Hi Anna, next project: a machine-tending cart. A pallet truck sets it down with its back to a lathe or milling machine. It carries a tray of blanks and a six-axis collaborative arm with a two-finger hand, which loads them. It's for small shops that can't staff the evening shift. Five pilot customers are waiting, so the first carts must go out this year, then about 40 a year. It sells in the middle of the market. The arm has to be our own, because later products build on it, but bought components inside it are fine.

The arm carries 16 kg, hand included, and reaches 900 mm. Customers bring their own grippers, so the flange is ISO 9409-1-50-4-M6. Chucks sit 1.0 to 1.2 m up and as much as 600 mm behind the cart. The tray holds at least 25 parts of up to 100 mm across and 5 kg each, and the arm should reach all of them. Our own hand takes round ones up to 45 mm across and from 30 mm tall. People load the tray standing, so put the parts 700 to 950 mm off the floor. Leaving the arm aside, stay within 1.5 m by 1.05 m, and under 500 kg empty. The truck's forks are 560 mm over both and 85 mm high.

There is one 230 V, 10 A socket. The cart must work without air, though the machine can lend 6 bar to blow chips away. There's no fence, so it has to stop before it hits anyone who walks up. Coolant flies about: the arm needs IP54 and the cabinet's electrics must stay dry. Our maker is a sheet-metal and machining job shop. Their welded frames come out within about 2 mm, and they can't heat-treat aluminium.

## Design

**What 16 kg at 900 mm asks for**

The payload alone puts 16 × 9.81 × 0.9 = 141 N m on the shoulder. About 20 kg of arm, centred some 0.48 m out, adds 94. The elbow sees about 94 N m. Wrist 1 sees 16 × 9.81 × 0.12 = 19 N m with the tool pointing down, and 16 × 9.81 × 0.25 = 39 with it level and the load's centre 150 mm past the force sensor. The tray adds 30 × 5 kg, or 1,500 N, on the worktop.

**The arm stands off the end of the cabinet**

The cabinet is 950 × 800. An arm on top of it would take a corner of the tray, about four pockets, and the next ones would lie awkwardly close to its base. So the worktop runs on past the right end and carries the arm at x = 1197, y = 613. The tray keeps the whole cabinet top, and the machine behind is a quarter turn away. The pedestal lifts the shoulder to 960 + 181 = 1,141 mm, chuck height.

The price is that the arm stands 247 mm outside the feet. The shoulder's brake slips at about 360 N m. With the arm stretched out level, that makes about 360 + 49 kg × 9.81 × 0.247 = 479 N m about the feet's edge. The worktop is 25.4 mm steel and weighs about 184 kg, centred 366 mm inside that edge: 661 N m before the rest of the cabinet counts. An upright arm that stops hard also pushes sideways, high above the floor, so each corner foot has a 17 mm hole for a floor pin or anchor. A pin only keeps the cart from sliding. Whether that push could tip it has to be worked out before release, and may make anchors a must.

Stiffness also calls for that thickness. Beside the control panel a strip 274 mm wide carries the arm. Picking up 16 kg at full stretch tilts it enough to move the tool about 0.4 mm. A 12 mm plate would be (25.4/12)³ = 9.5 times softer.

**A tray larger than the arm's circle**

Thirty pockets of 117 × 120 have room for 100 mm parts. At a pitch of 143 × 152, neighbouring 100 mm parts stand 43 and 52 mm apart, which leaves room for a gripper's fingers. A closer pitch would bring more pockets into reach but squeeze those fingers. With the hand pointing down, the arm serves the 19 pockets within 950 mm of its axis; the other 11 hold spares.

Each row has a rest 16 mm high and 90 wide. A 30 mm blank then stands 21 mm above the grid, and the fingers never enter the pocket. On a rest 50 wide, a 100 mm part in its pocket's front corner would have its centre 2 mm past the edge, and tip. At 90 the centre stays at least 18 mm inside, wherever in the pocket the part stands. A 45 mm part at the back of its pocket would still have its centre 9.5 mm beyond the rest, and fall over, so the rests must grow wider toward the rear.

**A frame that is only good to 2 mm**

The frame is welded from S235 tube. Posts and rails have 5 mm walls, so an M5 threads straight into them. Their holes are drilled from templates after welding. What is left is taken up locally: 14 mm holes for the M10 worktop screws, peelable shims behind the drawer slides, and 3 mm between the left posts and the folded end casing. Machining the whole frame would do the same at far more cost.

The feet lift the sills to 90 mm, 5 above the forks. From either end the forks pass with 10 mm on each side; from the front there is 710 mm between the feet.

**Six joints in three sizes**

A planetary gear with 5 arc minutes of play would let the tool wander 1.3 mm at 900. I choose 100:1 strain wave sets, with bought frameless motors and crossed roller bearings.

- Base and shoulder: 137 N m rated, 330 peak. The motor gives 2.4 N m, or 240 through an ideal gear. 120 deg/s is 2,000 rpm at the motor.
- Elbow: 67 and 150 N m, with a 1.25 N m motor.
- Wrists: 29 and 55 N m, with a 0.42 N m motor. A full load held level exceeds the rated figure, so how long they can hold it at a chuck has to be worked out.

So the shoulder uses about 235 of its 330 N m at full stretch. That is for passing through, not for standing still: I estimate 16 kg held continuously out to about 570 mm.

The brake is a star disc clamped between bronze washers, with a pin that springs between its arms when power goes. On the large joints 2 × 0.2 × 600 N × 15 mm = 3.6 N m at the rotor, or 360 at the joint. A disc fixed to the shaft would stop a moving arm with a blow; this one slips.

**Housings, tubes and caps**

A large housing cut from solid would start as a block of about 12 kg, mostly chips. The six housings and the elbow are therefore sand cast in A356 and milled. Since the shop can't age them, their screw threads are more than two diameters deep.

The links are 6061-T6 tubes bonded to turned collars. The upper tube is 104 mm across and 2.5 mm thick at its bored ends; 360 N m gives 18 MPa there, and about 55 beside the dowel's hole, where 6061-T6 bears about 95 for 500 million cycles. The blue caps are printed in resin and painted: 240 a year in three sizes don't pay for moulds.

**A hand for oily blanks**

One pinion drives two racks, so the fingers stay centred. 4.5 N m on a 7.2 mm pitch radius is 312 N a finger, and I count on 210 after friction. On 18° vees with rubber pads and a friction of 0.2, that holds 2 × 210 × 0.2 / cos 18° = 88 N, 1.8 times a hanging 5 kg part. The trade asks for at least 2, with the arm's acceleration counted in, so the hand needs a stronger drive, sized for the arm's hardest stop. It will weigh more and close more slowly, since the arm's 24 V supply gives 48 W and today's motor already takes 40. The pads open to about 50 mm. A nozzle on the hand's side takes the machine's air when it is offered.

**Coolant, power and wiring**

Every arm seam has an O-ring, a PTFE slide ring and a stretched rubber band over its screws. The caps close on foam gaskets. A gutter along the worktop's rear edge leads coolant past the rear panel, whose fan and filter have louvred covers.

Mains passes a fused inlet, isolator and breaker to a bought control box of 615 W. That is 13 A at 48 V. The arm's cable runs through a steel conduit and up the pedestal. From there the wires go from joint to joint through hollow shafts, so nothing hangs outside the arm except the hand's short lead and, when air is used, its hose.

**Seeing people without a fence**

A bought 275° laser scanner faces out of the front right corner. Its optics stand ahead of the front face and beyond the right one, so it sees along both. The cabinet hides the left end and the gap between cart and machine from it. The arm's axis is 1,197 mm from the left end, but someone can still lean in over the tray, or step behind the cart from that side. So a second scanner, with a relay of its own, faces out of the opposite corner. Its optics stand 17 mm behind the rear face and 116 mm beyond the left end. Seeing along both faces of a corner takes 270°, so the two scanners cover all four sides.

A knock could leave a scanner looking the wrong way, so a steel fender shields each of the two corners below it. If the fender ended level with the worktop's edge, the scanner's folded guard would stand up to 56 mm further out at the front corner, or 181 at the rear one, and could still be hit. Both fenders therefore reach at least 8 mm past the guards.

**Building and servicing it**

Frame first, then electrics, drawer, worktop and panels. Each joint is built on the bench, with its gear meshed in plain view. The arm is joined from the base outward, leads are plugged in, and caps go on last. For service, a cap gives access to each drive board, and the front panel hangs on two hooks once its four screws are out.

**Check against the brief**

The model that follows doesn't yet have the stronger sensor, the stronger hand drive, the closer tray, the wider rests and the cabinet's seals that I name above and below. All of them hold up its release.

- 16 kg at 900 mm: missed. The joints carry it, though only in passing. But the force sensor behind the flange is rated 160 N and 10 N m: a load of 157 N leaves nothing for acceleration, and held level with its centre 150 mm out it makes about 24 N m. A stronger sensor is the first thing to change. Its rating has to be worked out from the arm's hardest stop, and one thicker than today's 14 mm would lengthen the tool end.
- Flange ISO 9409-1-50-4-M6: met, with four M6 and a 6 mm pin on a 50 mm circle, round a 31.5 mm recess.
- Chuck 600 mm behind the cart: met, 882 mm from the arm's axis when counted from the rear fender, if the cart is set down with its arm in front of the chuck.
- 25 parts of up to 100 mm and 5 kg: met at 100 mm. Thirty fit, and each stands with its centre at least 18 mm inside the edge of its rest. Missed below 64 mm: such parts can fall over at the back of their pockets until the rests are wider.
- All of them within reach: missed, 19. Someone has to move the last 11 up. The tray needs a closer pitch and a sixth row, to bring at least 25 pockets within the 950 mm; whether fingers still fit between 100 mm parts has to be worked out.
- Round parts to 45 mm across, from 30 mm tall: met in size, missed in grip at 5 kg. And a 45 mm steel bar longer than about 250 mm, held level by its end, overloads the sensor.
- Loading height: met, tray top at 830 mm.
- Size: met, 1,492 × 990 mm over the fenders and the worktop, with only 8 mm of length to spare.
- Under 500 kg: about 445 by estimate; to be weighed.
- Forks: met, with only 5 mm of height to spare.
- 230 V, 10 A, no air needed: met. 615 W draws 2.7 A, the arm's 30 A peak at 48 V about 6.3 A, and the hand is electric.
- Stopping for people: the two scanners see along all four sides; to be tested, with the real stopping distances.
- IP54 arm: to be tested. Dry electrics: missed. The panels have no gaskets, and coolant could reach the mains. How to seal the panels and the drawer's opening, which must still open, has to be worked out before the test.
- First carts this year: not shown. The delivery times of castings, gears and motors have to be asked, and the changes above planned in.
- 40 a year at a middle price: not costed.

design.py (build123d, millimetres) builds the pieces and their assembly, and ends with product, the parts list, where each made piece names the folder of its shop programs. Part 1 of 5:

FILE: design.py
"""Machine-tending station: a pallet-borne cabinet with a grid tray, and a 16 kg, 900 mm six-axis collaborative arm with a parallel hand."""

import math
from dataclasses import dataclass
from functools import cache

from build123d import *


UP, DOWN = (Align.CENTER, Align.CENTER, Align.MIN), (Align.CENTER, Align.CENTER, Align.MAX)
CORNER = (Align.MIN, Align.MIN, Align.MIN)
FLIP = Rot(180, 0, 0)

# ---------------------------------------------------------------- standards
PITCH = {2.5: 0.45, 3: 0.5, 4: 0.7, 5: 0.8, 6: 1, 8: 1.25, 10: 1.5}
TAP_DRILL = {2.5: 2.05, 3: 2.5, 4: 3.3, 5: 4.2, 6: 5, 8: 6.8, 10: 8.5}
CLEAR = {2.5: 2.9, 3: 3.4, 4: 4.5, 5: 5.5, 6: 6.6, 8: 9, 10: 11}
HEAD = {2.5: 4.5, 3: 5.5, 4: 7, 5: 8.5, 6: 10, 8: 13, 10: 16}  # ISO 4762
COUNTERBORE = {3: 6, 4: 8, 5: 9.5, 6: 11, 8: 15, 10: 18}
HEX_KEY = {2.5: 2, 3: 2.5, 4: 3, 5: 4, 6: 5, 8: 6, 10: 8}
LOCK_NUT = {3: (5.5, 2.4, 4), 4: (7, 3.2, 5), 5: (8, 4.7, 6.2)}  # ISO 10511: across flats, thread, height
SUNK_HEAD = 2.24  # ISO 10642, times d
CIRCLIP = {20: (1.2, 19, 2.6, 4), 25: (1.2, 23.9, 3, 4.4), 30: (1.5, 28.6, 3.5, 5)}  # DIN 471: thickness, groove, width, lug
LEAD_IN, EDGE = 0.5, 0.2  # chamfer of spigots and bores, and of short pilots
CAST_FILLET = 2.5
SLIP, LOCATE, PRESS, BOND = 0.06, 0.02, 0.01, 0.06  # on diameter
CORD = 1.5  # of all O-rings

# ---------------------------------------------------------------- cabinet
WIDTH, DEPTH = 950, 800
FOOT_H, FOOT_L, FOOT_W, WIDE_FOOT_W, FOOT_WALL = 90, 120, 110, 160, 5
ANCHOR_HOLE = 17  # in each corner foot: the station is lowered onto 16 mm pins in the floor, or anchored
SILL, POST, BRACE, TUBE_WALL, TUBE_R = 65, 50, 40, 3, 5  # square tubes of the frame
POST_WALL, POST_R = 5, 7.5  # posts and rails are thick enough to hold an M5
SHEET, THIN_SHEET, THICK_SHEET, PLATE, SLAB = 1.9, 1.52, 3.04, 6.35, 25.4
SEAM = 0.5  # gap round each panel
BASE_Z = FOOT_H + SILL
FRAME_Z = 780
TOP_Z = FRAME_Z + SLAB
CASING_W = 168  # the orange end
BAND_Z, BAND_X = 632, 1060  # lower edge and right face of the white band
POST_X = (SHEET + POST / 2, 183, WIDTH - SHEET - POST / 2)
POST_Y = (SHEET + POST / 2, DEPTH - SHEET - POST / 2)
# The frame holds +-2 after welding. Its holes are drilled afterwards from templates, and what is fitted to it has this much room
CASING_PLAY, SLIDE_SHIM, GUSSET_PLAY = 3, 2, 14  # beside each left post; behind each drawer slide; the gussets' holes for M10
GUSSET_WASHER = (28, 10.5, 4)  # DIN 6340
END_POST_Y = (POST_Y[0] + CASING_PLAY, POST_Y[1] - CASING_PLAY)
POST_ROWS = tuple(zip(POST_X, (END_POST_Y, POST_Y, POST_Y)))
PANEL_ROWS, BAND_ROW = (178, 611), 750  # heights of the panel screws
HOOK_Z, HOOK_NECK, HOOK_HEAD, HOOK_HOLE, HOOK_LIFT = 570, 6, 9, 9.5, 1.7  # the front panel hangs in its posts until it is lifted
BAY_X = (POST_X[1] + POST / 2, POST_X[2] - POST / 2)  # between the middle and right posts
RAIL_Z = BAND_Z + SHEET  # underside of the drawer rails
GUSSET, GUSSET_HOLE = 100, 75  # plates on the posts that the worktop is screwed to
BRACE_Z = 745  # braces between the posts
FLOOR_IN = 54  # floor plate from the outside
FLOOR_Z = BASE_Z + PLATE
FENDER_Z = 101
FENDER_OUTLINE = ((765, 0), (860, -95), (1080, -95), (1140, -35), (1140, 110), (1035, 215), (WIDTH, 215), (WIDTH, 0))  # past the scanner's guard
TOP_OUTLINE = ((0, 0), (760, 0), (815, -55), (1075, -55), (1075, 395), (1302, 510), (1302, 735), (1237, DEPTH), (0, DEPTH))
TOP_CORNER = 15
HANDLE_AT, HANDLE = (945, -16), (200, 26)  # slot in the worktop's front lip
PULL, PULL_CUT, PULL_DEEP = (95, 42), (87, 34), 18
PULL_X, PULL_Z = sum(BAY_X) / 2, (703, 565)

# drawer
SLIDE_L, SLIDE_H, SLIDE_T, SLIDE_Y, SLIDE_Z, DRAWER_TRAVEL = 600, 45, 12.7, 8, 662, 450
SLIDE_FRAME_SCREWS, SLIDE_DRAWER_SCREWS = (70, 320, 560), (35, 280, 520)
DRAWER_W, DRAWER_D, DRAWER_H, DRAWER_Z = BAY_X[1] - BAY_X[0] - 2 * (SLIDE_T + SLIDE_SHIM), 636, 110, 638
SOFFIT_W, SOFFIT_SCREWS = 155, (120, 400, 680)

# tray: 6 x 5 pockets that add up to 700 x 600; the blanks stand in them on a rest under each row.
# With the hand pointing down, the arm serves the 19 pockets within 950 of its axis; the 11 at the far end hold spare blanks.
TRAY, TRAY_AT, TRAY_T, TRAY_LIFT = (888, 788), (445, 398), 4.76, 20
POCKETS, POCKET, POCKET_PITCH = (6, 5), (700 / 6, 600 / 5), (143, 152)
TRAY_POST, TRAY_BAR = 26, 20
TRAY_POSTS = [(x * (TRAY[0] - TRAY_POST) / 2, y * (TRAY[1] - TRAY_POST) / 2) for x in (-1, 1) for y in (-1, 1)]
TRAY_SPACERS = [(0, s * POCKET_PITCH[1] / 2) for s in (-1, 1)]  # under the middle of the grid
LONG_BAR, SIDE_BAR, SHORT_BAR, BAR_SCREW_IN = TRAY[0] - 2 * TRAY_POST - 2, TRAY[1] - 2 * TRAY_POST - 2, 470, 90
TRAY_BARS = {"long": [Pos(0, y) for _, y in TRAY_POSTS[:2]], "side": [Pos(TRAY_POSTS[0][0], 0) * Rot(0, 0, 90)],
             "short": [Pos(TRAY_POSTS[2][0], (SHORT_BAR - SIDE_BAR) / 2) * Rot(0, 0, 90)]}
BAR_LENGTH = {"long": LONG_BAR, "side": SIDE_BAR, "short": SHORT_BAR}
TRAY_SCREWS = TRAY_POSTS + TRAY_SPACERS + [tuple((at * Pos(s * (BAR_LENGTH[k] / 2 - BAR_SCREW_IN), 0)).position)[:2] for k, places in TRAY_BARS.items() for at in places for s in (-1, 1)]
REST, REST_SCREWS = (836, 90, 16), 4 * POCKET_PITCH[0]
REST_Y = [(k - (POCKETS[1] - 1) / 2) * POCKET_PITCH[1] - POCKET[1] / 2 + REST[1] / 2 - 2 for k in range(POCKETS[1])]
REST_BOLTS = [(s * REST_SCREWS / 2, y) for y in REST_Y for s in (-1, 1)]

# controls, in 22.3 mm panel holes
CONTROL_X, LAMP_Y, BUTTON_Y, STOP_Y, ISOLATOR_Y = 985, 150, (222, 282, 342), 402, 492
CONTROL_HOLE, CONTROL_PLATE, CONTROL_LAND, BARREL_L = 22.3, (56, 410, 8), 4.76, 45  # the plate lies flush in the worktop
RING_NUT_H, BUTTONS = 5, {"Blue": "#2f7fc1", "Green": "#2fb344", "Orange": "#f08a3c"}
CONTROL_Y = (LAMP_Y, *BUTTON_Y, STOP_Y, ISOLATOR_Y)
CONTROL_AT = (CONTROL_X, (LAMP_Y + ISOLATOR_Y) / 2)

# pedestal and conduit
ARM_X, ARM_Y, ARM_Z = 1197, 613, 960
PEDESTAL_D, PEDESTAL_BORE, PEDESTAL_CIRCLE = 200, 150, 175
WINDOW, WINDOW_R, WINDOW_Z, WINDOW_Y, WINDOW_SEAT = (80, 65), 12, 78, 83, 86  # a hand reaches the arm's plug from the rear
WINDOW_COVER, WINDOW_SCREWS = (104, 84), (92, 72)
CONDUIT_D, CONDUIT_WALL, CONDUIT_R, CONDUIT_Z = 28, 1.5, 56, 662
COLLAR_D, COLLAR_L, COLLAR_CIRCLE, CABLE_HOLE = 44, 26, 36, 25

# safety scanner, facing out of the corner. Its optics stand 20 ahead of the front face and 116 beyond the right one, so its 275 degrees take in both.
SCANNER_W, SCANNER_H, SCANNER_Z, SCANNER_TURN, SCANNER_OPTICS, SCANNER_NECK = 100, 92, 260, 45, 62, 64
STRAP_Y, STRAP_Z, STRAP_H, STRAP_L, STRAP_T, STRAP_ROWS = (48, 10), 286, 36, 100, 4.76, (277, 295)
GUARD_W, GUARD_H, GUARD_ROOF, GUARD_FLOOR, GUARD_BACK = 114, 104, 110, 80, 40  # its back stands so far along the strap
CHEEK_L, CHEEK_H, GUARD_SCREWS = 66, 48, (22, 50)  # the cheeks end below the scan plane
SCANNER_SCREWS, SCANNER_CENTRE, SCANNER_CABLE_Z = 50, 58, 312
GROMMET_Y = 150

# inside the cabinet
BOX, BOX_AT, BOX_SCREWS = (475, 268, 423), (568, 604), (505, 200)
PANEL_X, PANEL_Y, PANEL_W, PANEL_H, PANEL_FOOT, PANEL_SCREWS = 100, 540, 340, 320, 55, 260
DIN_Z, DIN_L, DIN_SCREWS = 380, 300, 280
DIN_DEVICES = {"Circuit breaker": (650, 36, 70), "Safety relay": (560, 22.5, 110), "Router": (470, 45, 95)}  # y, width, depth
SECOND_RELAY_Y = 600  # each scanner has its own safety relay
FAN_AT, FAN, FAN_SCREWS, FILTER_AT, INLET_AT, INLET_SCREWS, LINK_AT = (568, 440), 120, 105, (820, 280), (260, 240), 40, (380, 240)
LOUVRE, LOUVRE_OPENING, INLET_FLANGE, INLET_HOOD = (136, 14), 92, (60, 44), 30
GUTTER_Z, GUTTER, GUTTER_SCREW_X, GUTTER_SCREW_Z = FRAME_Z + 2, (20, 25, 10), (70, 340, 610, 880), 797  # back, floor, lip
EARTH_X, EARTH_Y, EARTH_Z = (260, 240, 220, 200, 285), 700, 200  # screws in the floor plate for the inlet, rear panel, worktop, mounting plate and control box
BAND_EARTH = (1005, 560)  # on the white band's soffit, beside a screw in the right rail
REAR_EARTH_X, TAG_T, TAG_L, INLET_DEEP = 300, 0.8, 21, 24
CLIPPED, CLIP_T, CLIP_REACH = ((655, 7), (685, 7), (715, 9)), 1.2, 12  # y and size of the isolator's two leads and the arm's cable, on the right rail
PENDANT_LEAD = (290, 690)  # x and z of its grommet in the drawer's back

# ---------------------------------------------------------------- arm
SHOULDER_Z, UPPER_ARM, FOREARM, WRIST_OFFSET, WRIST_LINK, FLANGE_LINK = 180.7, 478.4, 360, 174.15, 119.85, 116.55
POSE = (-90, 25, -39, 76, 90, 0)  # turn across each joint's seam
GAP = 0.5  # between two links at a seam
RIM_SLOPE, CAP_WALL, BAND_T, BOARD_T, RATIO = 18, 2.5, 1, 1.6, 100
GASKET_T, GASKET = 2, 1.35  # closed-cell foam: as cut, and under the cap
DISC_T, DISC_ARMS, DISC_ARM_W, THRUST_T, READER_H, PIN_D, PIN_Z, PIN_STROKE = THIN_SHEET, 6, 4, 1.21, 2, 4, 3.5, 3.5
SOLENOID, SOLENOID_EARS, READER = (17, 11, 9), 17, (5, 8)
KEY_W, KEY_L, KEY_DEEP, WASHER_FLAT = 3, 10, 1.8, 1
RING_H, RING_SCREW_L = 6, 8
BRAKE_LEAD_X, BRAKE_NOTCH, LEAD_SLIT = 13.5, 7, 2.4  # where the brake's leads leave the solenoid, their notch in the board; the motor's leads' way into the rear flange
HEAD_GROOVE, TUBE_STOP = 15, 1  # width of the housing's groove for the circular spline's screw heads; the lip that the cable tube stands on
BUS_D, BRAKE_D, BEND = 2, 1.5, 3.2  # the bus pair, the brake's leads; a lead's bend in diameters
SHIM = 0.3  # on the rotor's rear bearing; chosen from 0.1 to 0.5 to leave the shaft 0.05 of end play
LIP = 1.5  # that a rotor bearing's outer ring stands on
DOWEL_D, FLANGE_DOWEL, LAP_DOWEL = 4, 10, 6
DOWEL_SEAT, DOWEL_SLOT = 6, 5.5  # depth of the dowel's hole in an output bearing; length of its slot in the output flange
SLIDE_RING, BAND_GRIP, SEAL_CHAMFER = 2, 0.3, 2.1  # length of a seam's slide ring; how far the band is squeezed; seat of the spigot's O-ring
BAND_STRETCH = 1.035  # a seam band is drawn as fitted; slack, it is so much smaller


@dataclass(frozen=True)
class Plug:
    """A keyed, latching header with its plug. The crimped contacts pass through the cable tubes and click into the plug afterwards."""

    name: str
    size: tuple  # mated: length, width, height
    wires: tuple  # across and up, where each wire enters
    pins: float  # from there to the middle of the header's pins
    holes: tuple = ()  # for heavy pins and pegs: along and across from that middle, diameter
    upright: bool = False


def mega_fit(name, columns, pegs):
    """Side entry, two rows at 5.7 pitch, 23 A a contact; the lower row comes first."""
    across = [5.7 * (k - (columns - 1) / 2) for k in range(columns)]
    return Plug(name, (36, 5.7 * columns + 2.6, 15), tuple((y, z) for z in (4, 9.7) for y in across), 31, (*[(x, y, 1.8) for x in (-2.75, 2.75) for y in across], *[(-10.05, y, 3) for y in pegs]))


HEAVY_PLUG, TWIN_PLUG = mega_fit("Heavy power plug", 1, [0]), mega_fit("Twin power plug", 2, [0])  # a twin plug has two contacts and two wires for each pole
HEAVY_MOTOR_PLUG, TWIN_MOTOR_PLUG = mega_fit("Heavy motor plug", 2, [0]), mega_fit("Twin motor plug", 3, [-5.7, 5.7])
LIGHT_PLUG = Plug("Light power plug", (20, 7.9, 9.4), ((-1.98, 3.5), (1.98, 3.5)), 18.5, ((0, -1.98, 1.7), (0, 1.98, 1.7)))  # VH, 10 A
LIGHT_MOTOR_PLUG = Plug("Light motor plug", (20, 11.8, 9.4), ((-3.96, 3.5), (0, 3.5), (3.96, 3.5)), 18.5, ((0, -3.96, 1.7), (0, 0, 1.7), (0, 3.96, 1.7)))
BRAKE_PLUG = Plug("Brake plug", (14.3, 7.4, 6.1), ((-1.25, 3.5), (1.25, 3.5)), 12)  # XH, 3 A
BUS_PLUG = Plug("Bus plug", (4.5, 5.9, 8), ((0, 8),), 2.25, upright=True)  # PH
FLAT_BUS_PLUG, SIGNAL_PLUG = Plug("Flat bus plug", (9.6, 7.9, 5.5), ((0, 2.7),), 9.25), Plug("Signal plug", (9.6, 11.9, 5.5), ((0, 2.7),), 9.25)  # PH, surface mount


@dataclass(frozen=True)
class Rail:
    """The 48 V wires from one board to the next. In a tube or link they and the bus pair lie on a circle."""

    plug: Plug
    wire: float
    circle: float

    bus = property(lambda rail: len(rail.plug.wires))  # its number among the cores
    lanes = property(lambda rail: [at.position for at in round_places(rail.circle, rail.bus + 1)])
    sizes = property(lambda rail: [rail.wire] * rail.bus + [BUS_D])


MAIN_RAIL, WRIST_RAIL = Rail(TWIN_PLUG, 2.8, 5.2), Rail(HEAVY_PLUG, 2.2, 3.6)  # two 2.5 mm2 a pole; one 1.5 mm2


@dataclass(frozen=True)
class Size:
    """One size of joint. z runs from the seam at its output to its cap, x through its side port. All inside the housing is."""

    name: str
    r: float  # at the seams
    swell: float  # the barrel stands out so much beyond r
    wall: float
    blend: float  # between barrel and port
    port_z: float
    port: float  # from the axis to the port's seam
    top: float
    edge: float  # radius of the cap's edge
    band: float  # width of the seam band's rebate
    screw_edge: float  # from the port's face to its screws
    spigot_r: float
    spigot: float
    seam_screws: tuple  # count, thread, length
    bearing: tuple  # crossed roller bearing: outside, inner ring, width
    bearing_screws: tuple  # circle, count, thread, length
    flange_screws: tuple
    gear: tuple  # strain wave cup set, to the sizes of the CSF-2A series: size, outside, ring width, cup length, pitch circle, boss, boss bore
    carrier: tuple  # the sleeve that joins the circular spline to the output bearing: thickness of its flange, bore
    gear_screws: tuple
    cup_screws: tuple
    motor: tuple  # outside, stack, end winding, stator bore, rotor bore, rim
    front: tuple  # ball bearings: bore, outside, width
    rear: tuple
    tube: tuple  # cable tube: outside, wall
    steady: tuple  # ball bearing between the rotor shaft and the cable tube
    posts: tuple  # standoffs: circle, count, thread, lower, upper; 6.5 or more from the wall, which leaves room for the tap's chuck
    flange_r: float  # of the rear flange and the board
    disc: float  # brake disc, outside
    spring: tuple  # the brake's disc spring: thickness, fitted and free height, newtons
    ring: float  # encoder rings, outside
    ring_angle: float  # of the output ring's set screw
    brake_angle: float
    lead: tuple  # the motor's leads: count, diameter, the radius at which they rise, their hole in the rear flange, width of their bay in the board
    motor_plug: Plug
    rails: tuple  # toward the port and toward the cable tube
    port_power: tuple  # where the leads rise beside the board, and the heading of their plug
    port_bus: tuple  # where its plug stands, and where its lead rises
    tube_power: tuple  # radius and angle at which the leads come down, and the heading of their plug
    tube_bus: tuple  # radius and angle of its plug
    headings: tuple  # of the motor's plug and the brake's
    rated: float
    peak: float
    speed: float

    outer = property(lambda j: j.r + j.swell)
    inner = property(lambda j: j.outer - j.wall)
    rim_z = property(lambda j: j.port_z + j.r + 3)  # at the port
    cup_z = property(lambda j: j.bearing[2] - 3)
    web_z = property(lambda j: j.cup_z + j.gear[3])
    front_z = property(lambda j: j.web_z + 1)
    lip_z = property(lambda j: j.front_z + j.front[2])
    floor_z = property(lambda j: j.lip_z + LIP)
    step_z = property(lambda j: j.bearing[2] + j.carrier[0])  # where the carrier's flange bears on the housing
    spline_z = property(lambda j: j.web_z - j.gear[2])
    groove_z = property(lambda j: j.web_z + j.gear_screws[2] + 0.5)
    deck_z = property(lambda j: j.groove_z + 7.5)
    carrier_d = property(lambda j: j.bearing_screws[0] + 2 * j.bearing_screws[2])
    stack_z = property(lambda j: j.floor_z + 1 + j.motor[2])
    seat_z = property(lambda j: j.stack_z + j.motor[1] + j.motor[2] + 2.5)
    plate_z = property(lambda j: j.seat_z + 2 * j.posts[2] - 3)  # top of the rear flange, and of the brake's first circlip
    clip_t = property(lambda j: CIRCLIP[j.rear[0]][0])
    shim_z = property(lambda j: j.plate_z - j.clip_t - SHIM)
    rear_z = property(lambda j: j.shim_z - j.rear[2])
    thrust = property(lambda j: 1.4 * j.rear[0])  # outside of the brake's washers
    washer_z = property(lambda j: j.plate_z + j.spring[1])
    disc_z = property(lambda j: j.washer_z + THRUST_T)
    clip_z = property(lambda j: j.disc_z + DISC_T + THRUST_T)  # the brake's second circlip
    clamp_z = property(lambda j: j.clip_z + j.clip_t)
    board_z = property(lambda j: j.plate_z + j.posts[3])
    face_z = property(lambda j: j.board_z + BOARD_T)
    shaft_top = property(lambda j: j.board_z - READER_H - 0.5)
    ring_z = property(lambda j: j.board_z + BOARD_T + READER_H + 0.5)
    guard_z = property(lambda j: j.board_z + BOARD_T + j.posts[4])  # cable plate
    hub_z = property(lambda j: j.web_z - 12)  # end of the wave generator's hub
    sleeve_r = property(lambda j: j.motor[0] / 2 + 4.5)
    flat_x = property(lambda j: j.sleeve_r + 2)  # wires pass the rear flange and the board beyond this
    notch = property(lambda j: j.r / 2 + 4)  # width of their way
    lead_hole = property(lambda j: j.lead[3])
    lead_circle = property(lambda j: 1.02 * j.lead[1] / math.sin(math.pi / j.lead[0]))  # of the leads' bundle
    pilot_z = property(lambda j: j.seat_z - 1.5)  # underside of the rear flange
    solenoid_r = property(lambda j: j.disc / 2 + 1.5)


LARGE = Size("Large", r=75, swell=1.5, wall=5, blend=5, port_z=92, port=88.5, top=177, edge=12, band=11, screw_edge=6, spigot_r=70, spigot=14, seam_screws=(12, 4, 10),
             bearing=(140, 96, 18), bearing_screws=(126, 8, 5, 35), flange_screws=(76, 8, 6, 16), gear=(32, 110, 14, 42, 81.28, 52, 26), carrier=(8, 84), gear_screws=(100, 12, 5, 25),
             cup_screws=(40, 8, 8, 20), motor=(85, 23, 5.5, 63, 51, 2.2), front=(30, 42, 7), rear=(25, 37, 7), tube=(15, 1), steady=(15, 21, 4), posts=(126, 6, 4, 15, 25), flange_r=68,
             disc=54, spring=(0.8, 1.15, 1.7, 600), ring=39, ring_angle=175, brake_angle=180, lead=(6, 2, 37, 8, 16), motor_plug=TWIN_MOTOR_PLUG, rails=(MAIN_RAIL, MAIN_RAIL),
             port_power=(56, 0, 125), port_bus=(46, -29, 57, -14), tube_power=(46, 132, 14), tube_bus=(54, -130), headings=(236, 270), rated=137, peak=330, speed=120)
MEDIUM = Size("Medium", r=60, swell=1.5, wall=4.5, blend=3.5, port_z=66, port=76, top=136, edge=10, band=11, screw_edge=6, spigot_r=55, spigot=13, seam_screws=(8, 4, 10),
              bearing=(108, 72, 14), bearing_screws=(98, 8, 4, 30), flange_screws=(58, 8, 5, 16), gear=(25, 85, 10, 34, 63.5, 40, 20), carrier=(7, 66), gear_screws=(75, 12, 4, 20),
              cup_screws=(30, 8, 6, 16), motor=(70, 18, 5, 51, 40, 2), front=(25, 37, 7), rear=(25, 37, 7), tube=(15, 1), steady=(15, 21, 4), posts=(98, 4, 4, 15, 18), flange_r=54,
              disc=54, spring=(0.6, 0.95, 1.5, 300), ring=39, ring_angle=170, brake_angle=180, lead=(3, 2.2, 31, 6, 16), motor_plug=HEAVY_MOTOR_PLUG, rails=(MAIN_RAIL, WRIST_RAIL),
              port_power=(47, -1, 135), port_bus=(40, -23, 47, -12), tube_power=(39, 88, 205), tube_bus=(44, -115), headings=(228, 270), rated=67, peak=150, speed=180)
SMALL = Size("Small", r=44, swell=1, wall=3.5, blend=4, port_z=61, port=WRIST_LINK - 61, top=114, edge=8, band=9, screw_edge=5, spigot_r=40, spigot=11, seam_screws=(12, 3, 8),
             bearing=(84, 56, 11), bearing_screws=(76, 8, 3, 20), flange_screws=(44, 6, 4, 12), gear=(20, 70, 7.5, 29, 50.8, 32, 16), carrier=(5, 53), gear_screws=(62, 12, 3, 16),
             cup_screws=(24, 8, 5, 12), motor=(50, 14, 4, 35, 26, 1.6), front=(20, 32, 7), rear=(20, 27, 4), tube=(10, 1), steady=(10, 15, 4), posts=(70, 3, 3, 12, 16), flange_r=40,
             disc=38, spring=(0.45, 0.7, 1.15, 160), ring=29, ring_angle=128, brake_angle=120, lead=(3, 1.3, 22, 4, 10), motor_plug=LIGHT_MOTOR_PLUG, rails=(WRIST_RAIL, WRIST_RAIL),
             port_power=(36, -2, 135), port_bus=(28.5, -20.5, 35.5, -8), tube_power=(27, 243, 118), tube_bus=(24, 149), headings=(218, 18), rated=29, peak=55, speed=180)
SIZES = (LARGE, LARGE, MEDIUM, SMALL, SMALL, SMALL)

BASE_D, BASE_H, BASE_CIRCLE, BASE_RIM, BASE_CONE, BASE_FLOOR = 190, SHOULDER_Z - LARGE.port_z, 170, 16, 72, 8  # mounting face: four M8 and two 8 mm pins on 170
BASE_SEAT = 12  # under the bolt heads
BASE_PIN, BASE_PIN_DEEP, BASE_SLOT = 8.03, 10, 10  # one pin locates the base in a hole, the other clocks it in a radial slot of this length
UPPER_TUBE, FOREARM_TUBE, ARM_TUBE_WALL, LAP, LAP_WALL = 104, 80, 3, 24, 2.5  # the tubes' ends are bored to this wall
LAP_DOWEL_TURN = {UPPER_TUBE: 180, FOREARM_TUBE: 0}
FLARE = {LARGE: 26, MEDIUM: 14, SMALL: 12}  # from the seam to the tube
UPPER_SPAN = UPPER_ARM - LARGE.port - MEDIUM.port
ELBOW_DROP = LARGE.port + LARGE.port_z - MEDIUM.port_z + SMALL.port_z + SMALL.port - WRIST_OFFSET  # from the elbow's seam to the forearm's axis
ELBOW_PORT, ELBOW_BEND, ELBOW_WALL = 78.5, (62, -14), 7.5
FOREARM_SPAN = FOREARM - ELBOW_PORT - SMALL.port

# tool end; the face is ISO 9409-1-50-4-M6
TOOL_Z = SMALL.port_z - FLANGE_LINK
TOOL_FACE, TOOL_STEP, TOOL_CIRCLE, TOOL_RECESS = 63, 6.5, 50, 31.5
TOOL_PIN, TOOL_PIN_DEEP, COUPLING_SLOT = 6, 7, (7.5, 7.5)  # the dowel stands in the flange's H7 hole; length and depth of its radial slot in the hand's coupling
TOOL_FLOOR, TOOL_FLOOR_T, TOOL_WELL, SOCKET_Z = -25, 4, 32, -18
TOOL_BOARD, TOOL_BOARD_SCREWS, TOOL_BOARD_LIFT = 50, 41, 2  # the 24 V supply
WASHER_M3 = (7, 3.2, 1)  # thick, so that the screw stays clear of the force sensor
SENSOR_D, SENSOR_Z, SENSOR_CIRCLE, SENSOR_OUT_CIRCLE = 72, -43, 58, 41

# hand: z from the tool face, the fingers slide along y
HAND_D, COUPLING_T, HAND_CIRCLE, HAND_TURN, HAND_POCKET, HAND_RIM, HAND_WAIST, HAND_NECK, HAND_Z = 75, 11, 66, 20, 9, -26, 48, 56, -72
GEARHEAD, HAND_MOTOR, HAND_BRAKE = (32, 43), (43, 22), (20, 12)  # diameter and length
MOTOR_SINK, HAND_PILOT, HAND_SHAFT, HAND_KEY, HAND_MOTOR_SCREWS, HAND_SCREWS = 5, 16, 6, (2, 14, 1.2), 25, 44
HAND_LIP = (72, 2)  # the body's lip on the coupling's step
GLAND_Z, GLAND, VENT_TURN = -5, (6, 6, 9), -20  # in the coupling: the cable's gland (thread, its length, height), and a vent
GUIDE, GUIDE_R, GUIDE_COVER, COVER_SCREWS = (46, 100, 24), 6, 4.76, 84
MODULE, PINION_TEETH, PINION_W, PINION_HUB = 0.8, 18, 10, (12, 5.5)
PINION_R = MODULE * PINION_TEETH / 2
RACK_BACK, RACK_H, RACK_Y, RACK_R, RACK_GAPS, STROKE = 20, 12, (-47.5, 22.5), 3, range(-12, 4), 25  # a rack shuts its slot in the cover over the whole stroke
GREASE_HOLE, GREASE_X, GREASE_PLUG = 6, 12, (14, 1.5, 2.2)  # at the outer end of each rack; its plug's head and stem
FINGER_T, FINGER_W, FINGER_TIP, TONGUE_X, TONGUE_W, TONGUE_L, TONGUE_SCREWS = 10, 16, -152, 14.1, 7.4, 14, 8
COVER_SLOT, WIPER_W, WIPER_T, WIPER_SEAT = (TONGUE_W + 0.4, TONGUE_L + STROKE + 1), 2, 2, 1.5  # a felt frame round each slot wipes the rack
VEE_ANGLE, VEE_DEEP, VEE_R, VEE_L, TIP_BEVEL, TIP_ANGLE, PAD = 18, 4.2, 4.2, 38, 1.5, 30, (6.5, 1.5, 34.5)  # the gripping faces
GEARHEAD_Z = HAND_Z - MOTOR_SINK
RACK_Z, GRIP_TURN, FINGERS = HAND_Z - GUIDE[2], math.degrees(STROKE / PINION_R), ("first finger", "second finger")
NOZZLE_BLOCK, NOZZLE_Z, NOZZLE_SCREWS = (22, 20, 20), -80, 13


# ---------------------------------------------------------------- features that many pieces share
def section(*points):
    """A half section (radius, height) to revolve about z."""
    with BuildSketch(Plane.XZ) as sketch:
        Polygon(*points, align=None)
    return sketch.sketch


def ring(outside, inside, low, high, edge=0.0):
    """The half section of a ring, with its four edges broken by edge."""
    a, b = inside / 2, outside / 2
    if not edge:
        return section((a, low), (b, low), (b, high), (a, high))
    return section((a + edge, low), (b - edge, low), (b, low + edge), (b, high - edge), (b - edge, high), (a + edge, high), (a, high - edge), (a, low + edge))


def round_places(circle, count, z=0.0, start=None):
    """Evenly round the z axis; unless a start is given, the x axis lies between two of them."""
    first = 180 / count if start is None else start
    return [Rot(0, 0, first + 360 * k / count) * Pos(circle / 2, 0, z) for k in range(count)]


def drilled(d, depth):
    Cylinder(d / 2, depth, align=DOWN, mode=Mode.SUBTRACT)


def tapped(d, depth, blind=True):
    """A thread at its major diameter; a blind one has the tap drill's two further pitches."""
    drilled(d, depth)
    if blind:
        drilled(TAP_DRILL[d], depth + 2 * PITCH[d])


def counterbored(d, depth, head):
    drilled(CLEAR[d], depth)
    drilled(COUNTERBORE[d], head)


def countersunk(d, depth):
    drilled(CLEAR[d], depth)
    with Locations((0, 0, 0.2)):
        Cone(d / 2, SUNK_HEAD * d / 2 + 0.2, (SUNK_HEAD - 1) * d / 2 + 0.2, align=DOWN, mode=Mode.SUBTRACT)


def open_pocket(width, reach, depth):
    """A pocket for a screw's head that runs out along x."""
    with BuildPart(mode=Mode.PRIVATE) as pocket:
        with BuildSketch():
            SlotCenterPoint((reach / 2, 0), (0, 0), width)
        extrude(amount=-depth)
    add(pocket.part, mode=Mode.SUBTRACT)


def seam_places(j, r):
    """The radial screws of a seam, pointing in from radius r."""
    return [at * Rot(0, 90, 0) for at in round_places(2 * r, j.seam_screws[0], -GAP - j.screw_edge)]


def port_frame(j):
    """The seam at a housing's side port: z leaves the port, x points to the cap."""
    return Location(Plane((j.port, 0, j.port_z), x_dir=(0, 0, 1), z_dir=(1, 0, 0)))


def cut_port(j, seam):
    """The hollow side of a seam: bore with its lead-in and shoulder, the band's rebate and the countersunk holes."""
    bottom = -GAP - j.spigot
    revolve(seam * section((0, bottom), (j.spigot_r, bottom), (j.spigot_r, -GAP - LEAD_IN), (j.spigot_r + LEAD_IN, -GAP), (0, -GAP)), Axis(seam), mode=Mode.SUBTRACT)
    revolve(seam * ring(2 * j.r + 6, 2 * (j.r - BAND_T), -GAP - j.band, 0), Axis(seam), mode=Mode.SUBTRACT)
    with Locations(*[seam * at for at in seam_places(j, j.r - BAND_T)]):
        countersunk(j.seam_screws[1], j.r - j.spigot_r + 1)


def spigot_outline(j):
    """The solid side of a seam, from the chamfer that its O-ring lies on up to the gap."""
    r = j.spigot_r - SLIP / 2
    return [(r - SEAL_CHAMFER, -GAP - j.spigot), (r, -GAP - j.spigot + SEAL_CHAMFER), (r, -GAP)]


def rim_plane(j, lift=0.0):
    """The sloping face of a housing that its cap closes."""
    slope = math.radians(RIM_SLOPE)
    normal = Vector(-math.sin(slope), 0, math.cos(slope))
    return Plane(Vector(0, 0, j.rim_z - j.r * math.tan(slope)) + normal * lift, x_dir=(math.cos(slope), 0, math.sin(slope)), z_dir=normal)


def folded(points, t, plane=Plane.XY):
    """The section of a sheet whose middle runs through the points, bent at one thickness inside."""
    with BuildLine() as middle:
        FilletPolyline(*points, radius=1.5 * t)
    with BuildSketch(plane) as sketch:
        trace(middle.line, line_width=t)
    return sketch.sketch


def flange_section(plane, t, height):
    """A flange that rises from a sheet's edge: the plane's origin lies under the edge, its x points outward."""
    with BuildSketch(plane) as sketch:
        with Locations((0, 2 * t)):
            Circle(2 * t)
            Circle(t, mode=Mode.SUBTRACT)
        Rectangle(2 * t, 2 * t, align=(Align.MIN, Align.MIN), mode=Mode.INTERSECT)
        with Locations((t, 2 * t)):
            Rectangle(t, height - 2 * t, align=(Align.MIN, Align.MIN))
    return sketch.sketch


def pan(length, width, t, flanges):
    """A sheet of this size over all, lying on z = 0, with flanges {direction in degrees: height} bent up; the corners are open."""
    x0, x1, y0, y1 = (side * (size / 2 - 2 * t * (angle in flanges)) for side, size, angle in ((-1, length, 180), (1, length, 0), (-1, width, 270), (1, width, 90)))
    with Locations((x0, y0, 0)):
        Box(x1 - x0, y1 - y0, t, align=CORNER)
    edges = {0: ((x1, y1), y1 - y0), 90: ((x0, y1), x1 - x0), 180: ((x0, y0), y1 - y0), 270: ((x1, y0), x1 - x0)}
    for angle, height in flanges.items():
        start, run = edges[angle]
        out = Vector(1, 0, 0).rotate(Axis.Z, angle)
        along = out.cross(Vector(0, 0, 1))
        extrude(flange_section(Plane(start, x_dir=out, z_dir=along), t, height), amount=run, dir=along)


def box_section(w, h, wall, r):
    """A hollow section across x."""
    with BuildSketch(Plane.YZ) as sketch:
        RectangleRounded(w, h, r)
        RectangleRounded(w - 2 * wall, h - 2 * wall, r - wall, mode=Mode.SUBTRACT)
    return sketch.sketch


# ---------------------------------------------------------------- standard parts
def hex_socket(z, across, depth):
    with BuildSketch(Plane.XY.offset(z)) as sketch:
        RegularPolygon(across / 2, 6, major_radius=False)
    extrude(sketch.sketch, amount=-depth, mode=Mode.SUBTRACT)


def shank(d, length):
    return [(0, -length), (0.4 * d, -length), (d / 2, 0.1 * d - length)]


@cache
def make_cap_screw(d, length):
    with BuildPart() as screw:
        revolve(section(*shank(d, length), (d / 2, 0), (HEAD[d] / 2, 0), (HEAD[d] / 2, 0.9 * d), (HEAD[d] / 2 - 0.1 * d, d), (0, d)), Axis.Z)
        hex_socket(d, HEX_KEY[d], 0.55 * d)
    return screw.part


@cache
def make_sunk_screw(d, length):
    with BuildPart() as screw:
        revolve(section(*shank(d, length), (d / 2, (1 - SUNK_HEAD) * d / 2), (SUNK_HEAD * d / 2, 0), (0, 0)), Axis.Z)
        hex_socket(0, HEX_KEY[d] - 0.5 - 0.5 * (d > 4), 0.44 * d)
    return screw.part


@cache
def make_button_screw(d, length):
    with BuildPart() as screw:
        revolve(section(*shank(d, length), (d / 2, 0), (0.95 * d, 0), (0.95 * d, 0.08 * d), (0.75 * d, 0.35 * d), (0.4 * d, 0.55 * d), (0, 0.55 * d)), Axis.Z)
        hex_socket(0.55 * d, HEX_KEY[d] - 0.5 - 0.5 * (d > 4), 0.33 * d)
    return screw.part


@cache
def make_set_screw(d, length):
    with BuildPart() as screw:
        revolve(section(*shank(d, length), (d / 2, 0), (0, 0)), Axis.Z)
        hex_socket(0, d / 2, d / 2)
    return screw.part


@cache
def make_lock_nut(d):
    flats, thread, height = LOCK_NUT[d]
    with BuildPart() as nut:
        with BuildSketch():
            RegularPolygon(flats / 2, 6, major_radius=False)
        extrude(amount=thread)
        Cylinder(0.47 * flats, height, align=UP)
        Hole(d / 2, depth=2 * height)
    return nut.part


@cache
def make_p_clip(d):
    """Lies on z = 0 and holds a cable that runs along x; its screw is at the origin."""
    r = d / 2 + CLIP_T
    with BuildPart() as clip:
        with BuildSketch(Plane.YZ):
            with Locations((5, 0)):
                Rectangle(CLIP_REACH + 5, 2 * CLIP_T, align=(Align.MAX, Align.MIN))
            with Locations((-CLIP_REACH, r)):
                Circle(r)
                Circle(d / 2, mode=Mode.SUBTRACT)
        extrude(amount=5, both=True)
        Hole(CLEAR[4] / 2, depth=2 * r)
    return clip.part


@cache
def make_dowel(d, length):
    with BuildPart() as pin:
        Cylinder(d / 2, length, align=UP)
        chamfer(pin.edges().filter_by(GeomType.CIRCLE), 0.1 * d)
    return pin.part


@cache
def make_standoff(d, length, stud):
    with BuildPart() as standoff:
        with BuildSketch():
            RegularPolygon(HEAD[d] / 2, 6, major_radius=False)
        extrude(amount=length)
        Cylinder(d / 2, stud, align=DOWN)
        with Locations((0, 0, length)):
            drilled(d, 2 * d + 1)
    return standoff.part


@cache
def make_inner_ring(bore, outside, width):
    with BuildPart() as race:
        revolve(ring(bore + 0.32 * (outside - bore), bore, 0, width, 0.3), Axis.Z)
    return race.part


@cache
def make_outer_ring(bore, outside, width):
    """With the balls and both seals."""
    seal, land = (bore + 0.32 * (outside - bore)) / 2 + 0.05, (outside - 0.32 * (outside - bore)) / 2
    with BuildPart() as race:
        revolve(section((seal, 0.3), (land, 0.3), (land, 0), (outside / 2 - 0.3, 0), (outside / 2, 0.3), (outside / 2, width - 0.3), (outside / 2 - 0.3, width),
                        (land, width), (land, width - 0.3), (seal, width - 0.3)), Axis.Z)
    return race.part


@cache
def make_circlip(d):
    t, groove, width, lug = CIRCLIP[d]
    with BuildPart() as clip:
        with BuildSketch():
            with Locations((0, 0.2 * width)):
                Circle(groove / 2 + 0.8 * width)
            Rectangle(3 * lug, groove, align=(Align.CENTER, Align.MAX))
            Circle(groove / 2 + lug, mode=Mode.INTERSECT)
            Circle(groove / 2, mode=Mode.SUBTRACT)
            Rectangle(lug, groove, align=(Align.CENTER, Align.MAX), mode=Mode.SUBTRACT)
            with Locations(*[(s * lug, -(groove + lug) / 2 + 0.7) for s in (-1, 1)]):
                Circle(0.22 * lug, mode=Mode.SUBTRACT)  # for the pliers
        extrude(amount=t)
    return clip.part


@cache
def make_disc_spring(j):
    """Its bore stands on the circlip; its rim is drawn 0.2 into the washer that it presses."""
    t, height, bore, rim = j.spring[0], j.spring[1] + 0.2, j.rear[0] / 2 + 0.2, j.thrust / 2
    with BuildPart() as spring:
        revolve(section((bore, 0), (rim, height - t), (rim, height), (bore, t)), Axis.Z)
    return spring.part


@cache
def make_key(width, length):
    with BuildPart() as key:
        with BuildSketch():
            SlotOverall(length, width)
        extrude(amount=width)
    return key.part


@cache
def make_o_ring(bore):
    with BuildPart() as seal:
        Torus((bore + CORD) / 2, CORD / 2)
    return seal.part


@cache
def make_plug(plug):
    """Header and plug as one piece, simplified. The wires enter at x = 0, or from above."""
    length, width, height = plug.size
    with BuildPart() as pair:
        Box(length, width, height - 1.5, align=(Align.MIN, Align.CENTER, Align.MIN))
        Box(length if plug.upright else 0.6 * length, width if plug.upright else 0.5 * width, height, align=(Align.MIN, Align.CENTER, Align.MIN))  # the latch
    return pair.part


@cache
def make_ring(outside, inside, height, edge=0.2):
    with BuildPart() as part:
        revolve(ring(outside, inside, 0, height, edge), Axis.Z)
    return part.part


def make_shim(j):
    return make_ring(j.rear[0] + 2.2, j.rear[0] + 0.1, SHIM, 0)


def make_motor_ring(j):
    return make_ring(j.ring, j.rear[0] + BOND, j.shaft_top - j.clamp_z)


def ring_screw(j):
    return Pos(j.ring / 2, 0, RING_H / 2) * Rot(0, 90, 0)


@cache
def make_output_ring(j):
    """A set screw holds it: its gap can be set, and it comes off for a change of the board."""
    with BuildPart() as hub:
        revolve(ring(j.ring, j.tube[0] + SLIP / 2, 0, RING_H, 0.2), Axis.Z)
        with Locations(ring_screw(j)):
            drilled(3, j.ring / 2)
    return hub.part


# ---------------------------------------------------------------- a joint's pieces, in the joint's own frame
@cache
def housing_skin(j, front=0.0, port=0.0, rim=0.0):
    """Barrel and side port, blended; front, port and rim lengthen its three open ends."""
    with BuildPart() as skin:
        barrel = section((0, -front), (j.r, -front), *([(j.r, 0)] if front else []), (j.outer, j.band - 1), (j.outer, j.top + 40), (0, j.top + 40))
        revolve(Rot(0, 0, 180) * barrel, Axis.Z)
        with BuildSketch(Plane((0, 0, j.port_z), x_dir=(0, 1, 0), z_dir=(1, 0, 0))):
            Circle(j.r)
        extrude(amount=j.port + 30)
        fillet(skin.edges().filter_by(GeomType.BSPLINE), j.blend)
        split(bisect_by=rim_plane(j, rim), keep=Keep.BOTTOM)
        split(bisect_by=Plane.YZ.offset(j.port - GAP + port), keep=Keep.BOTTOM)
    return skin.part


def motor_sleeve(j):
    """The sleeve round the stator, and the ribs that carry the standoffs."""
    with BuildSketch(Plane.XY.offset(j.deck_z)) as sleeve:
        Circle(j.sleeve_r)
        with Locations(*round_places(j.inner + 2, j.posts[1])):
            Rectangle(j.inner + 2, 2 * j.posts[2] + 2)
        fillet(sleeve.vertices().filter_by(lambda v: math.hypot(v.X, v.Y) < j.sleeve_r + 0.1 and abs(v.Y) > 0.1), 3)
    return sleeve.sketch


@cache
def housing_room(j):
    """The cored room behind the web: the way in from the port, and the space round the motor's sleeve and its ribs."""
    with BuildPart() as deck:
        with Locations((0, 0, j.deck_z)):
            Cylinder(j.r + 15, j.deck_z, align=DOWN)
        extrude(motor_sleeve(j), amount=j.seat_z - j.deck_z)
        fillet(deck.faces().filter_by(Plane.XY).group_by(Axis.Z)[1][0].inner_wires()[0].edges().filter_by(lambda e: min(math.hypot(v.X, v.Y) for v in e.vertices()) < j.inner), CAST_FILLET)
        Cylinder(min(j.r - 1, j.port - j.spigot - 3), j.top, align=UP, rotation=(0, 0, 180), mode=Mode.INTERSECT)
    with BuildPart() as room:
        with Locations((0, 0, j.deck_z)):
            Cylinder(j.inner, j.top + 20 - j.deck_z, align=UP, rotation=(0, 0, 180))
        fillet(room.edges().sort_by(Axis.Z)[0], CAST_FILLET)
        with BuildSketch(Plane((0, 0, j.port_z), x_dir=(0, 0, 1), z_dir=(1, 0, 0))):
            Circle(j.spigot_r - 3)
        extrude(amount=j.port + 25)
        add(deck.part, mode=Mode.SUBTRACT)
    return room.part


def housing_bores(j):
    """(diameter, z) of each step from the seam to the rear flange's seat. The output bearing and the circular spline are centred by their rims; the carrier between them has play."""
    return [(j.bearing[0] + LOCATE, j.bearing[2] + 0.3), (j.carrier_d + 0.6, j.step_z), (j.gear[1] + LOCATE, j.front_z), (j.front[1] - PRESS, j.lip_z),
            (j.front[1] - 3.5, j.floor_z), (j.motor[0] - 2 * j.motor[5], j.stack_z), (j.motor[0] + BOND, j.seat_z)]


def head_groove(j):
    """Outside and inside of the groove for the heads of the circular spline's screws."""
    return j.gear[1] - 0.4, j.gear[1] - 2 * HEAD_GROOVE


@cache
def make_housing(j):
    bores = housing_bores(j)
    with BuildPart() as housing:
        add(housing_skin(j))
        add(housing_room(j), mode=Mode.SUBTRACT)
        steps = [p for (d, z), low in zip(bores, [0, *(z for _, z in bores)]) for p in ((d / 2, low), (d / 2, z))]
        mouth, spline, seat = steps[0][0], steps[4][0], steps[-1][0]
        revolve(section((0, 0), (mouth + LEAD_IN, 0), (mouth, LEAD_IN), *steps[1:4], (spline + LEAD_IN, j.step_z), (spline, j.step_z + LEAD_IN), *steps[5:-1],
                        (seat, j.seat_z - EDGE), (seat + EDGE, j.seat_z), (0, j.seat_z)), Axis.Z, mode=Mode.SUBTRACT)
        revolve(ring(*head_groove(j), j.front_z, j.groove_z), Axis.Z, mode=Mode.SUBTRACT)
        cut_port(j, port_frame(j))
        circle, count, d, length = j.bearing_screws
        with Locations(*[at * FLIP for at in round_places(circle, count, j.step_z)]):
            tapped(d, length - j.step_z + d + 1.5)
        with Locations(*round_places(*j.posts[:2], j.seat_z)):
            tapped(j.posts[2], 2 * j.posts[2] + 1)
    return housing.part


def keeper_screws(j, z):
    """Two screws hold the gear together on the bench; they are tightened once it is home."""
    return [at * FLIP for at in round_places(j.bearing_screws[0], 2, z, 0)]


@cache
def make_gear_carrier(j):
    """With it the cup is meshed with the circular spline on the bench, in plain view. The wave generator enters last, as the gear goes into the housing."""
    r, flange, bore, low = j.gear[1] / 2 - 0.5, j.carrier_d / 2, j.carrier[1] / 2, j.bearing[2]
    with BuildPart() as carrier:
        revolve(section((bore + LEAD_IN, low), (flange - EDGE, low), (flange, low + EDGE), (flange, j.step_z - LEAD_IN), (flange - LEAD_IN, j.step_z), (r, j.step_z),
                        (r, j.spline_z - EDGE), (r - EDGE, j.spline_z), (bore + EDGE, j.spline_z), (bore, j.spline_z - EDGE), (bore, low + LEAD_IN)), Axis.Z)
        circle, count, d, _ = j.bearing_screws
        with Locations(*round_places(circle, count, j.step_z)):
            drilled(CLEAR[d], j.carrier[0])
        with Locations(*keeper_screws(j, low)):
            tapped(d, j.carrier[0], blind=False)
        circle, count, d, length = j.gear_screws
        with Locations(*round_places(circle, count, j.spline_z)):
            tapped(d, length - j.gear[2] + 1.5)
    return carrier.part


@cache
def make_cap(j):
    # An arm maker moulds it by the thousand; at this number it is printed and painted
    circle, count, d = j.posts[:3]
    foot = j.guard_z + THIN_SHEET
    with BuildPart() as room:
        Cylinder(j.outer - CAP_WALL, j.top - CAP_WALL, align=UP)
        fillet(room.edges().sort_by(Axis.Z)[-1], j.edge - CAP_WALL)
        with Locations(*round_places(circle, count, foot)):
            Cylinder(d + 1.5, j.top, align=UP, mode=Mode.SUBTRACT)  # screw bosses
    with BuildPart() as cap:
        Cylinder(j.outer, j.top, align=UP)
        fillet(cap.edges().sort_by(Axis.Z)[-1], j.edge)
        split(bisect_by=rim_plane(j, GASKET), keep=Keep.TOP)
        with Locations(*round_places(circle, count, foot)):
            Cylinder(d + 1.5, j.top - j.edge / 2 - foot, align=UP)
        add(room.part, mode=Mode.SUBTRACT)
        with Locations(*round_places(circle, count, j.top)):
            drilled(CLEAR[d], j.top - foot)
            drilled(HEAD[d] + 0.6, j.top - foot - 2)
    return cap.part


@cache
def make_gasket(j):
    """Drawn as cut; the cap squeezes it by a third."""
    stretch = 1 / math.cos(math.radians(RIM_SLOPE))
    with BuildPart() as gasket:
        with BuildSketch():
            Ellipse((j.outer - 0.2) * stretch, j.outer - 0.2)
            Ellipse(j.inner * stretch, j.inner, mode=Mode.SUBTRACT)
        extrude(amount=GASKET_T)
    return gasket.part


@cache
def make_band(j):
    """The black band, stretched by 3.5 % over a seam's screws: it seals them, and presses the slide ring against the next link."""
    with BuildPart() as band:
        revolve(ring(2 * j.r, 2 * (j.r - BAND_T - BAND_GRIP), -GAP - j.band, BAND_GRIP - SLIDE_RING), Axis.Z)
    return band.part


@cache
def make_slide_ring(j):
    """Bridges the gap of a seam, and wipes the next link's face."""
    with BuildPart() as wiper:
        revolve(ring(2 * j.r + 0.1, 2 * (j.r - BAND_T) + 0.1, -SLIDE_RING, 0), Axis.Z)
    return wiper.part


def spigot_seal(j):
    """Bore of the O-ring in the corner between a spigot's chamfer and the port's shoulder."""
    return round(2 * (j.spigot_r - CORD))


@cache
def make_stator(j):
    """The stack, with a potted end winding at each end."""
    outside, stack, end, bore, _, rim = j.motor
    with BuildPart() as stator:
        revolve(ring(outside, bore, j.stack_z, j.stack_z + stack, 0.3), Axis.Z)
        revolve(ring(outside - 2 * rim - 0.4, bore + 0.8, j.stack_z - end, j.stack_z + stack + end, 0.8), Axis.Z)
    return stator.part


@cache
def make_rotor(j):
    _, stack, _, gap_d, bore, _ = j.motor
    with BuildPart() as rotor:
        revolve(ring(gap_d - 1.2, bore, j.stack_z, j.stack_z + stack, 0.3), Axis.Z)
    return rotor.part


def key_place(j):
    return Location(Plane((j.front[0] / 2 - KEY_DEEP, 0, j.hub_z + 2 + KEY_L / 2), x_dir=(0, 0, 1), z_dir=(1, 0, 0)))

@cache
def make_rotor_shaft(j):
    front, rear, seat, bore = (j.front[0] + PRESS) / 2, (j.rear[0] + PRESS) / 2, (j.motor[4] - BOND) / 2, j.tube[0] / 2 + 1
    clip, groove = CIRCLIP[j.front[0]][:2]
    tip, rotor_top = j.hub_z - clip - 2.5, j.stack_z + j.motor[1]
    steady, steady_z = (j.steady[1] + LOCATE + PRESS) / 2, j.shaft_top - j.steady[2]  # the steady bearing is bonded in
    with BuildPart() as shaft:
        revolve(section((bore + 0.3, tip), (front - LEAD_IN, tip), (front, tip + LEAD_IN), (front, j.lip_z), (front + 1.3, j.lip_z), (front + 1.3, j.stack_z - 2),
                        (seat + 1.5, j.stack_z - 2), (seat + 1.5, j.stack_z), (seat, j.stack_z), (seat, rotor_top - LEAD_IN), (seat - LEAD_IN, rotor_top), (rear + 1.1, rotor_top),
                        (rear + 1.1, j.rear_z), (rear, j.rear_z), (rear, j.shaft_top - 0.3), (rear - 0.3, j.shaft_top), (steady + EDGE, j.shaft_top), (steady, j.shaft_top - EDGE),
                        (steady, steady_z), (steady - 0.9, steady_z), (bore, steady_z - 1), (bore, tip + 0.3)), Axis.Z)
        revolve(ring(2 * front + 1, groove, j.hub_z - clip - 0.1, j.hub_z), Axis.Z, mode=Mode.SUBTRACT)
        for low in (j.plate_z - j.clip_t, j.clip_z - 0.1):  # the brake's two circlips
            revolve(ring(2 * rear + 1, CIRCLIP[j.rear[0]][1], low, low + j.clip_t + 0.1), Axis.Z, mode=Mode.SUBTRACT)
        with BuildSketch(Plane(key_place(j))):
            SlotOverall(KEY_L, KEY_W)
        extrude(amount=KEY_W, mode=Mode.SUBTRACT)
        with Locations((j.rear[0] / 2 - WASHER_FLAT, 0, j.washer_z - 0.3)):
            Box(2, j.rear[0], j.shaft_top - j.washer_z + 1, align=(Align.MIN, Align.CENTER, Align.MIN), mode=Mode.SUBTRACT)  # drives the brake's two washers
    return shaft.part


@cache
def make_circular_spline(j):
    """The fine teeth of the strain wave set are drawn as smooth faces."""
    circle, count, d, _ = j.gear_screws
    with BuildPart() as spline:
        revolve(ring(j.gear[1], j.gear[4] + 0.1, j.spline_z, j.web_z, LEAD_IN), Axis.Z)
        with Locations(*round_places(circle, count, j.web_z)):
            drilled(d + 0.5, j.gear[2])
    return spline.part


@cache
def make_flexspline(j):
    """At a friction of 0.15 its eight screws hold 600, 250 or 140 N m in the three sizes."""
    circle, count, d, _ = j.cup_screws
    r, boss, bore, z = j.gear[4] / 2 - 0.15, j.gear[5] / 2, j.gear[6] / 2, j.cup_z
    with BuildPart() as cup:
        revolve(section((bore + LEAD_IN, z), (boss, z), (boss, z + 0.5), (r - 2, z + 0.5), (r, z + 2.5), (r, j.web_z - EDGE), (r - EDGE, j.web_z), (r - 0.8 + EDGE, j.web_z),
                        (r - 0.8, j.web_z - EDGE), (r - 0.8, z + 2.8), (r - 2.3, z + 1.3), (boss, z + 1.3), (boss, z + d + 1), (bore, z + d + 1), (bore, z + LEAD_IN)), Axis.Z)
        with Locations(*round_places(circle, count, z + d + 1)):
            drilled(d + 0.5, d + 1)
    return cup.part


@cache
def make_wave_generator(j):
    """Ordered with a large bore for the hollow shaft. With its thin ball bearing; the ellipse of a few tenths isn't drawn."""
    r, bore, low, high = j.gear[4] / 2 - 1.05, j.front[0] / 2, j.spline_z + 0.5, j.web_z - 0.3
    with BuildPart() as generator:
        revolve(section((bore, j.hub_z), (bore + 4, j.hub_z), (bore + 4, min(low, j.hub_z + 4) + 2), (r - 6, min(low, j.hub_z + 4) + 2), (r - 6, low), (r - LEAD_IN, low), (r, low + LEAD_IN), (r, high),
                        (r - 1.5, high), (r - 1.5, high - 1.5), (r - 4.5, high - 1.5), (r - 4.5, high), (bore + 1.8, high), (bore + 1.8, j.front_z), (bore + 0.3, j.front_z), (bore, j.front_z - 0.3)), Axis.Z)
        with Locations((bore - 1, 0, j.hub_z)):
            Box(2.4, KEY_W, j.front_z - j.hub_z, align=(Align.MIN, Align.CENTER, Align.MIN), mode=Mode.SUBTRACT)
    return generator.part


@cache
def make_bearing_outer(j):
    circle, count, d, _ = j.bearing_screws
    with BuildPart() as race:
        revolve(ring(j.bearing[0], j.bearing[1] + 0.2, 0, j.bearing[2], 0.3), Axis.Z)
        with Locations(*[at * FLIP for at in round_places(circle, count)], *keeper_screws(j, 0)):
            drilled(CLEAR[d], j.bearing[2])
            drilled(HEAD[d] + 0.4, d + 0.3)
    return race.part


def inner_ring_threads(j):
    """(thread, places, depth) for the flexspline behind and the output flange in front."""
    return [(j.cup_screws[2], round_places(*j.cup_screws[:2], j.cup_z), j.cup_screws[3] - j.cup_screws[2]),
            (j.flange_screws[2], [at * FLIP for at in round_places(*j.flange_screws[:2], -2)], j.cup_z + 2)]


def flange_dowel(j, z):
    """Clocks the output flange on its bearing. The pilot alone centres the flange: the dowel stands in a radial slot."""
    return Pos(j.flange_screws[0] / 2, 0, z)


def dowel_slot(j, z):
    with BuildSketch(Plane(flange_dowel(j, z))) as slot:
        SlotOverall(DOWEL_SLOT, DOWEL_D + SLIP / 2)
    return slot.sketch


@cache
def make_bearing_inner(j):
    r, pilot, bore = j.bearing[1] / 2, (j.gear[6] - LOCATE) / 2, j.tube[0] / 2 + 0.5
    with BuildPart() as race:
        revolve(section((bore, -2), (r - EDGE, -2), (r, EDGE - 2), (r, j.cup_z), (pilot, j.cup_z), (pilot, j.cup_z + 2.5), (pilot - LEAD_IN, j.cup_z + 3), (bore, j.cup_z + 3)), Axis.Z)
        for d, places, depth in inner_ring_threads(j):
            with Locations(*places):
                drilled(d, depth)
        with Locations(flange_dowel(j, -2) * FLIP):
            drilled(DOWEL_D + LOCATE, DOWEL_SEAT)
    return race.part


@cache
def make_output_flange(j):
    circle, count, d, _ = j.flange_screws
    bore, pocket, pilot, back = (j.tube[0] + PRESS) / 2, j.tube[0] / 2 + 3.6, (j.bearing[1] + LOCATE) / 2, -GAP - j.spigot
    lip = j.tube[0] / 2 - j.tube[1]
    with BuildPart() as flange:
        revolve(section((lip + LEAD_IN, back), *spigot_outline(j), (pilot + EDGE, -GAP), (pilot, -GAP - EDGE), (pilot, -2), (pocket, -2), (pocket, -3.2), (bore + 0.3, -3.2), (bore, -3.5),
                        (bore, back + TUBE_STOP), (lip, back + TUBE_STOP), (lip, back + LEAD_IN)), Axis.Z)
        with Locations(*[at * FLIP for at in round_places(circle, count, back)]):
            counterbored(d, -2 - back, d + 0.5)
        extrude(dowel_slot(j, back), amount=-2 - back, mode=Mode.SUBTRACT)
        with Locations(*seam_places(j, j.spigot_r)):
            tapped(j.seam_screws[1], j.seam_screws[2] - (j.r - BAND_T - j.spigot_r) + 1)
    return flange.part


def cable_tube_outline(j):
    """From the output flange's lip to the taper that leads the steady bearing on."""
    r, low, high = (j.tube[0] - LOCATE) / 2, TUBE_STOP - GAP - j.spigot, j.ring_z + RING_H + 2
    return [(r - 0.3, low), (r, low + 0.3), (r, high - 2), (r - 0.4, high)]


@cache
def make_cable_tube(j):
    """Turns with the output: it guards the wires and carries the output encoder's ring. Ground all along to a sliding fit in its steady bearing, and bonded into the flange in a fixture."""
    outline, bore = cable_tube_outline(j), j.tube[0] / 2 - j.tube[1]
    with BuildPart() as tube:
        revolve(section((bore, outline[0][1]), *outline, (bore, outline[-1][1])), Axis.Z)
    return tube.part


def solenoid_place(j):
    return Rot(0, 0, j.brake_angle) * Pos(j.solenoid_r, 0, j.plate_z)


def solenoid_screws(j, z=0.0):
    return [solenoid_place(j) * Pos(SOLENOID[0] / 2, s * SOLENOID_EARS / 2, z) for s in (-1, 1)]


def lead_place(j, z=0.0):
    """Where the motor's leads rise: their bay in the board lies along one side of the wires' way."""
    y = (j.lead[4] - j.notch) / 2
    return Pos(math.sqrt(j.lead[2] ** 2 - y ** 2), y, z)


def brake_lead_place(j):
    return Rot(0, 0, j.brake_angle) * Pos(j.solenoid_r + BRAKE_LEAD_X, 0)


@cache
def make_rear_flange(j):
    seat, lip, boss, pilot, pilot_z = (j.rear[1] - PRESS) / 2, j.rear[1] / 2 - 1.1, j.rear[1] / 2 + 2.5, (j.motor[0] + BOND - LOCATE) / 2, j.pilot_z
    with BuildPart() as flange:
        revolve(section((lip, j.rear_z - LIP), (boss, j.rear_z - LIP), (boss, pilot_z), (pilot - EDGE, pilot_z), (pilot, pilot_z + EDGE), (pilot, j.seat_z), (j.flange_r, j.seat_z),
                        (j.flange_r, j.plate_z), (seat + 2, j.plate_z), (seat + 2, j.shim_z), (seat + EDGE, j.shim_z), (seat, j.shim_z - EDGE), (seat, j.rear_z), (lip, j.rear_z)), Axis.Z)
        with Locations((j.flat_x, 0, j.rear_z)):
            Box(j.r, j.notch, 20, align=(Align.MIN, Align.CENTER, Align.MIN), mode=Mode.SUBTRACT)  # the wires' way
        fillet(flange.edges().filter_by(Axis.Z).filter_by(lambda e: abs(e.center().X - j.flat_x) < 0.01), 4)
        with Locations(*round_places(*j.posts[:2], j.plate_z)):
            drilled(CLEAR[j.posts[2]], j.plate_z - j.seat_z)
        with Locations(*solenoid_screws(j)):
            tapped(2.5, j.plate_z - pilot_z, blind=False)
        with Locations(lead_place(j, j.plate_z)):
            drilled(j.lead_hole, j.plate_z - pilot_z)
            Box(j.r, LEAD_SLIT, j.plate_z - pilot_z, align=(Align.MIN, Align.CENTER, Align.MAX), mode=Mode.SUBTRACT)  # the leads slip in with their plug on
    return flange.part


def make_lead_grommet(j):
    return make_grommet(j.lead_hole, round(j.lead_circle + j.lead[1] + 0.1, 1), j.plate_z - j.pilot_z)
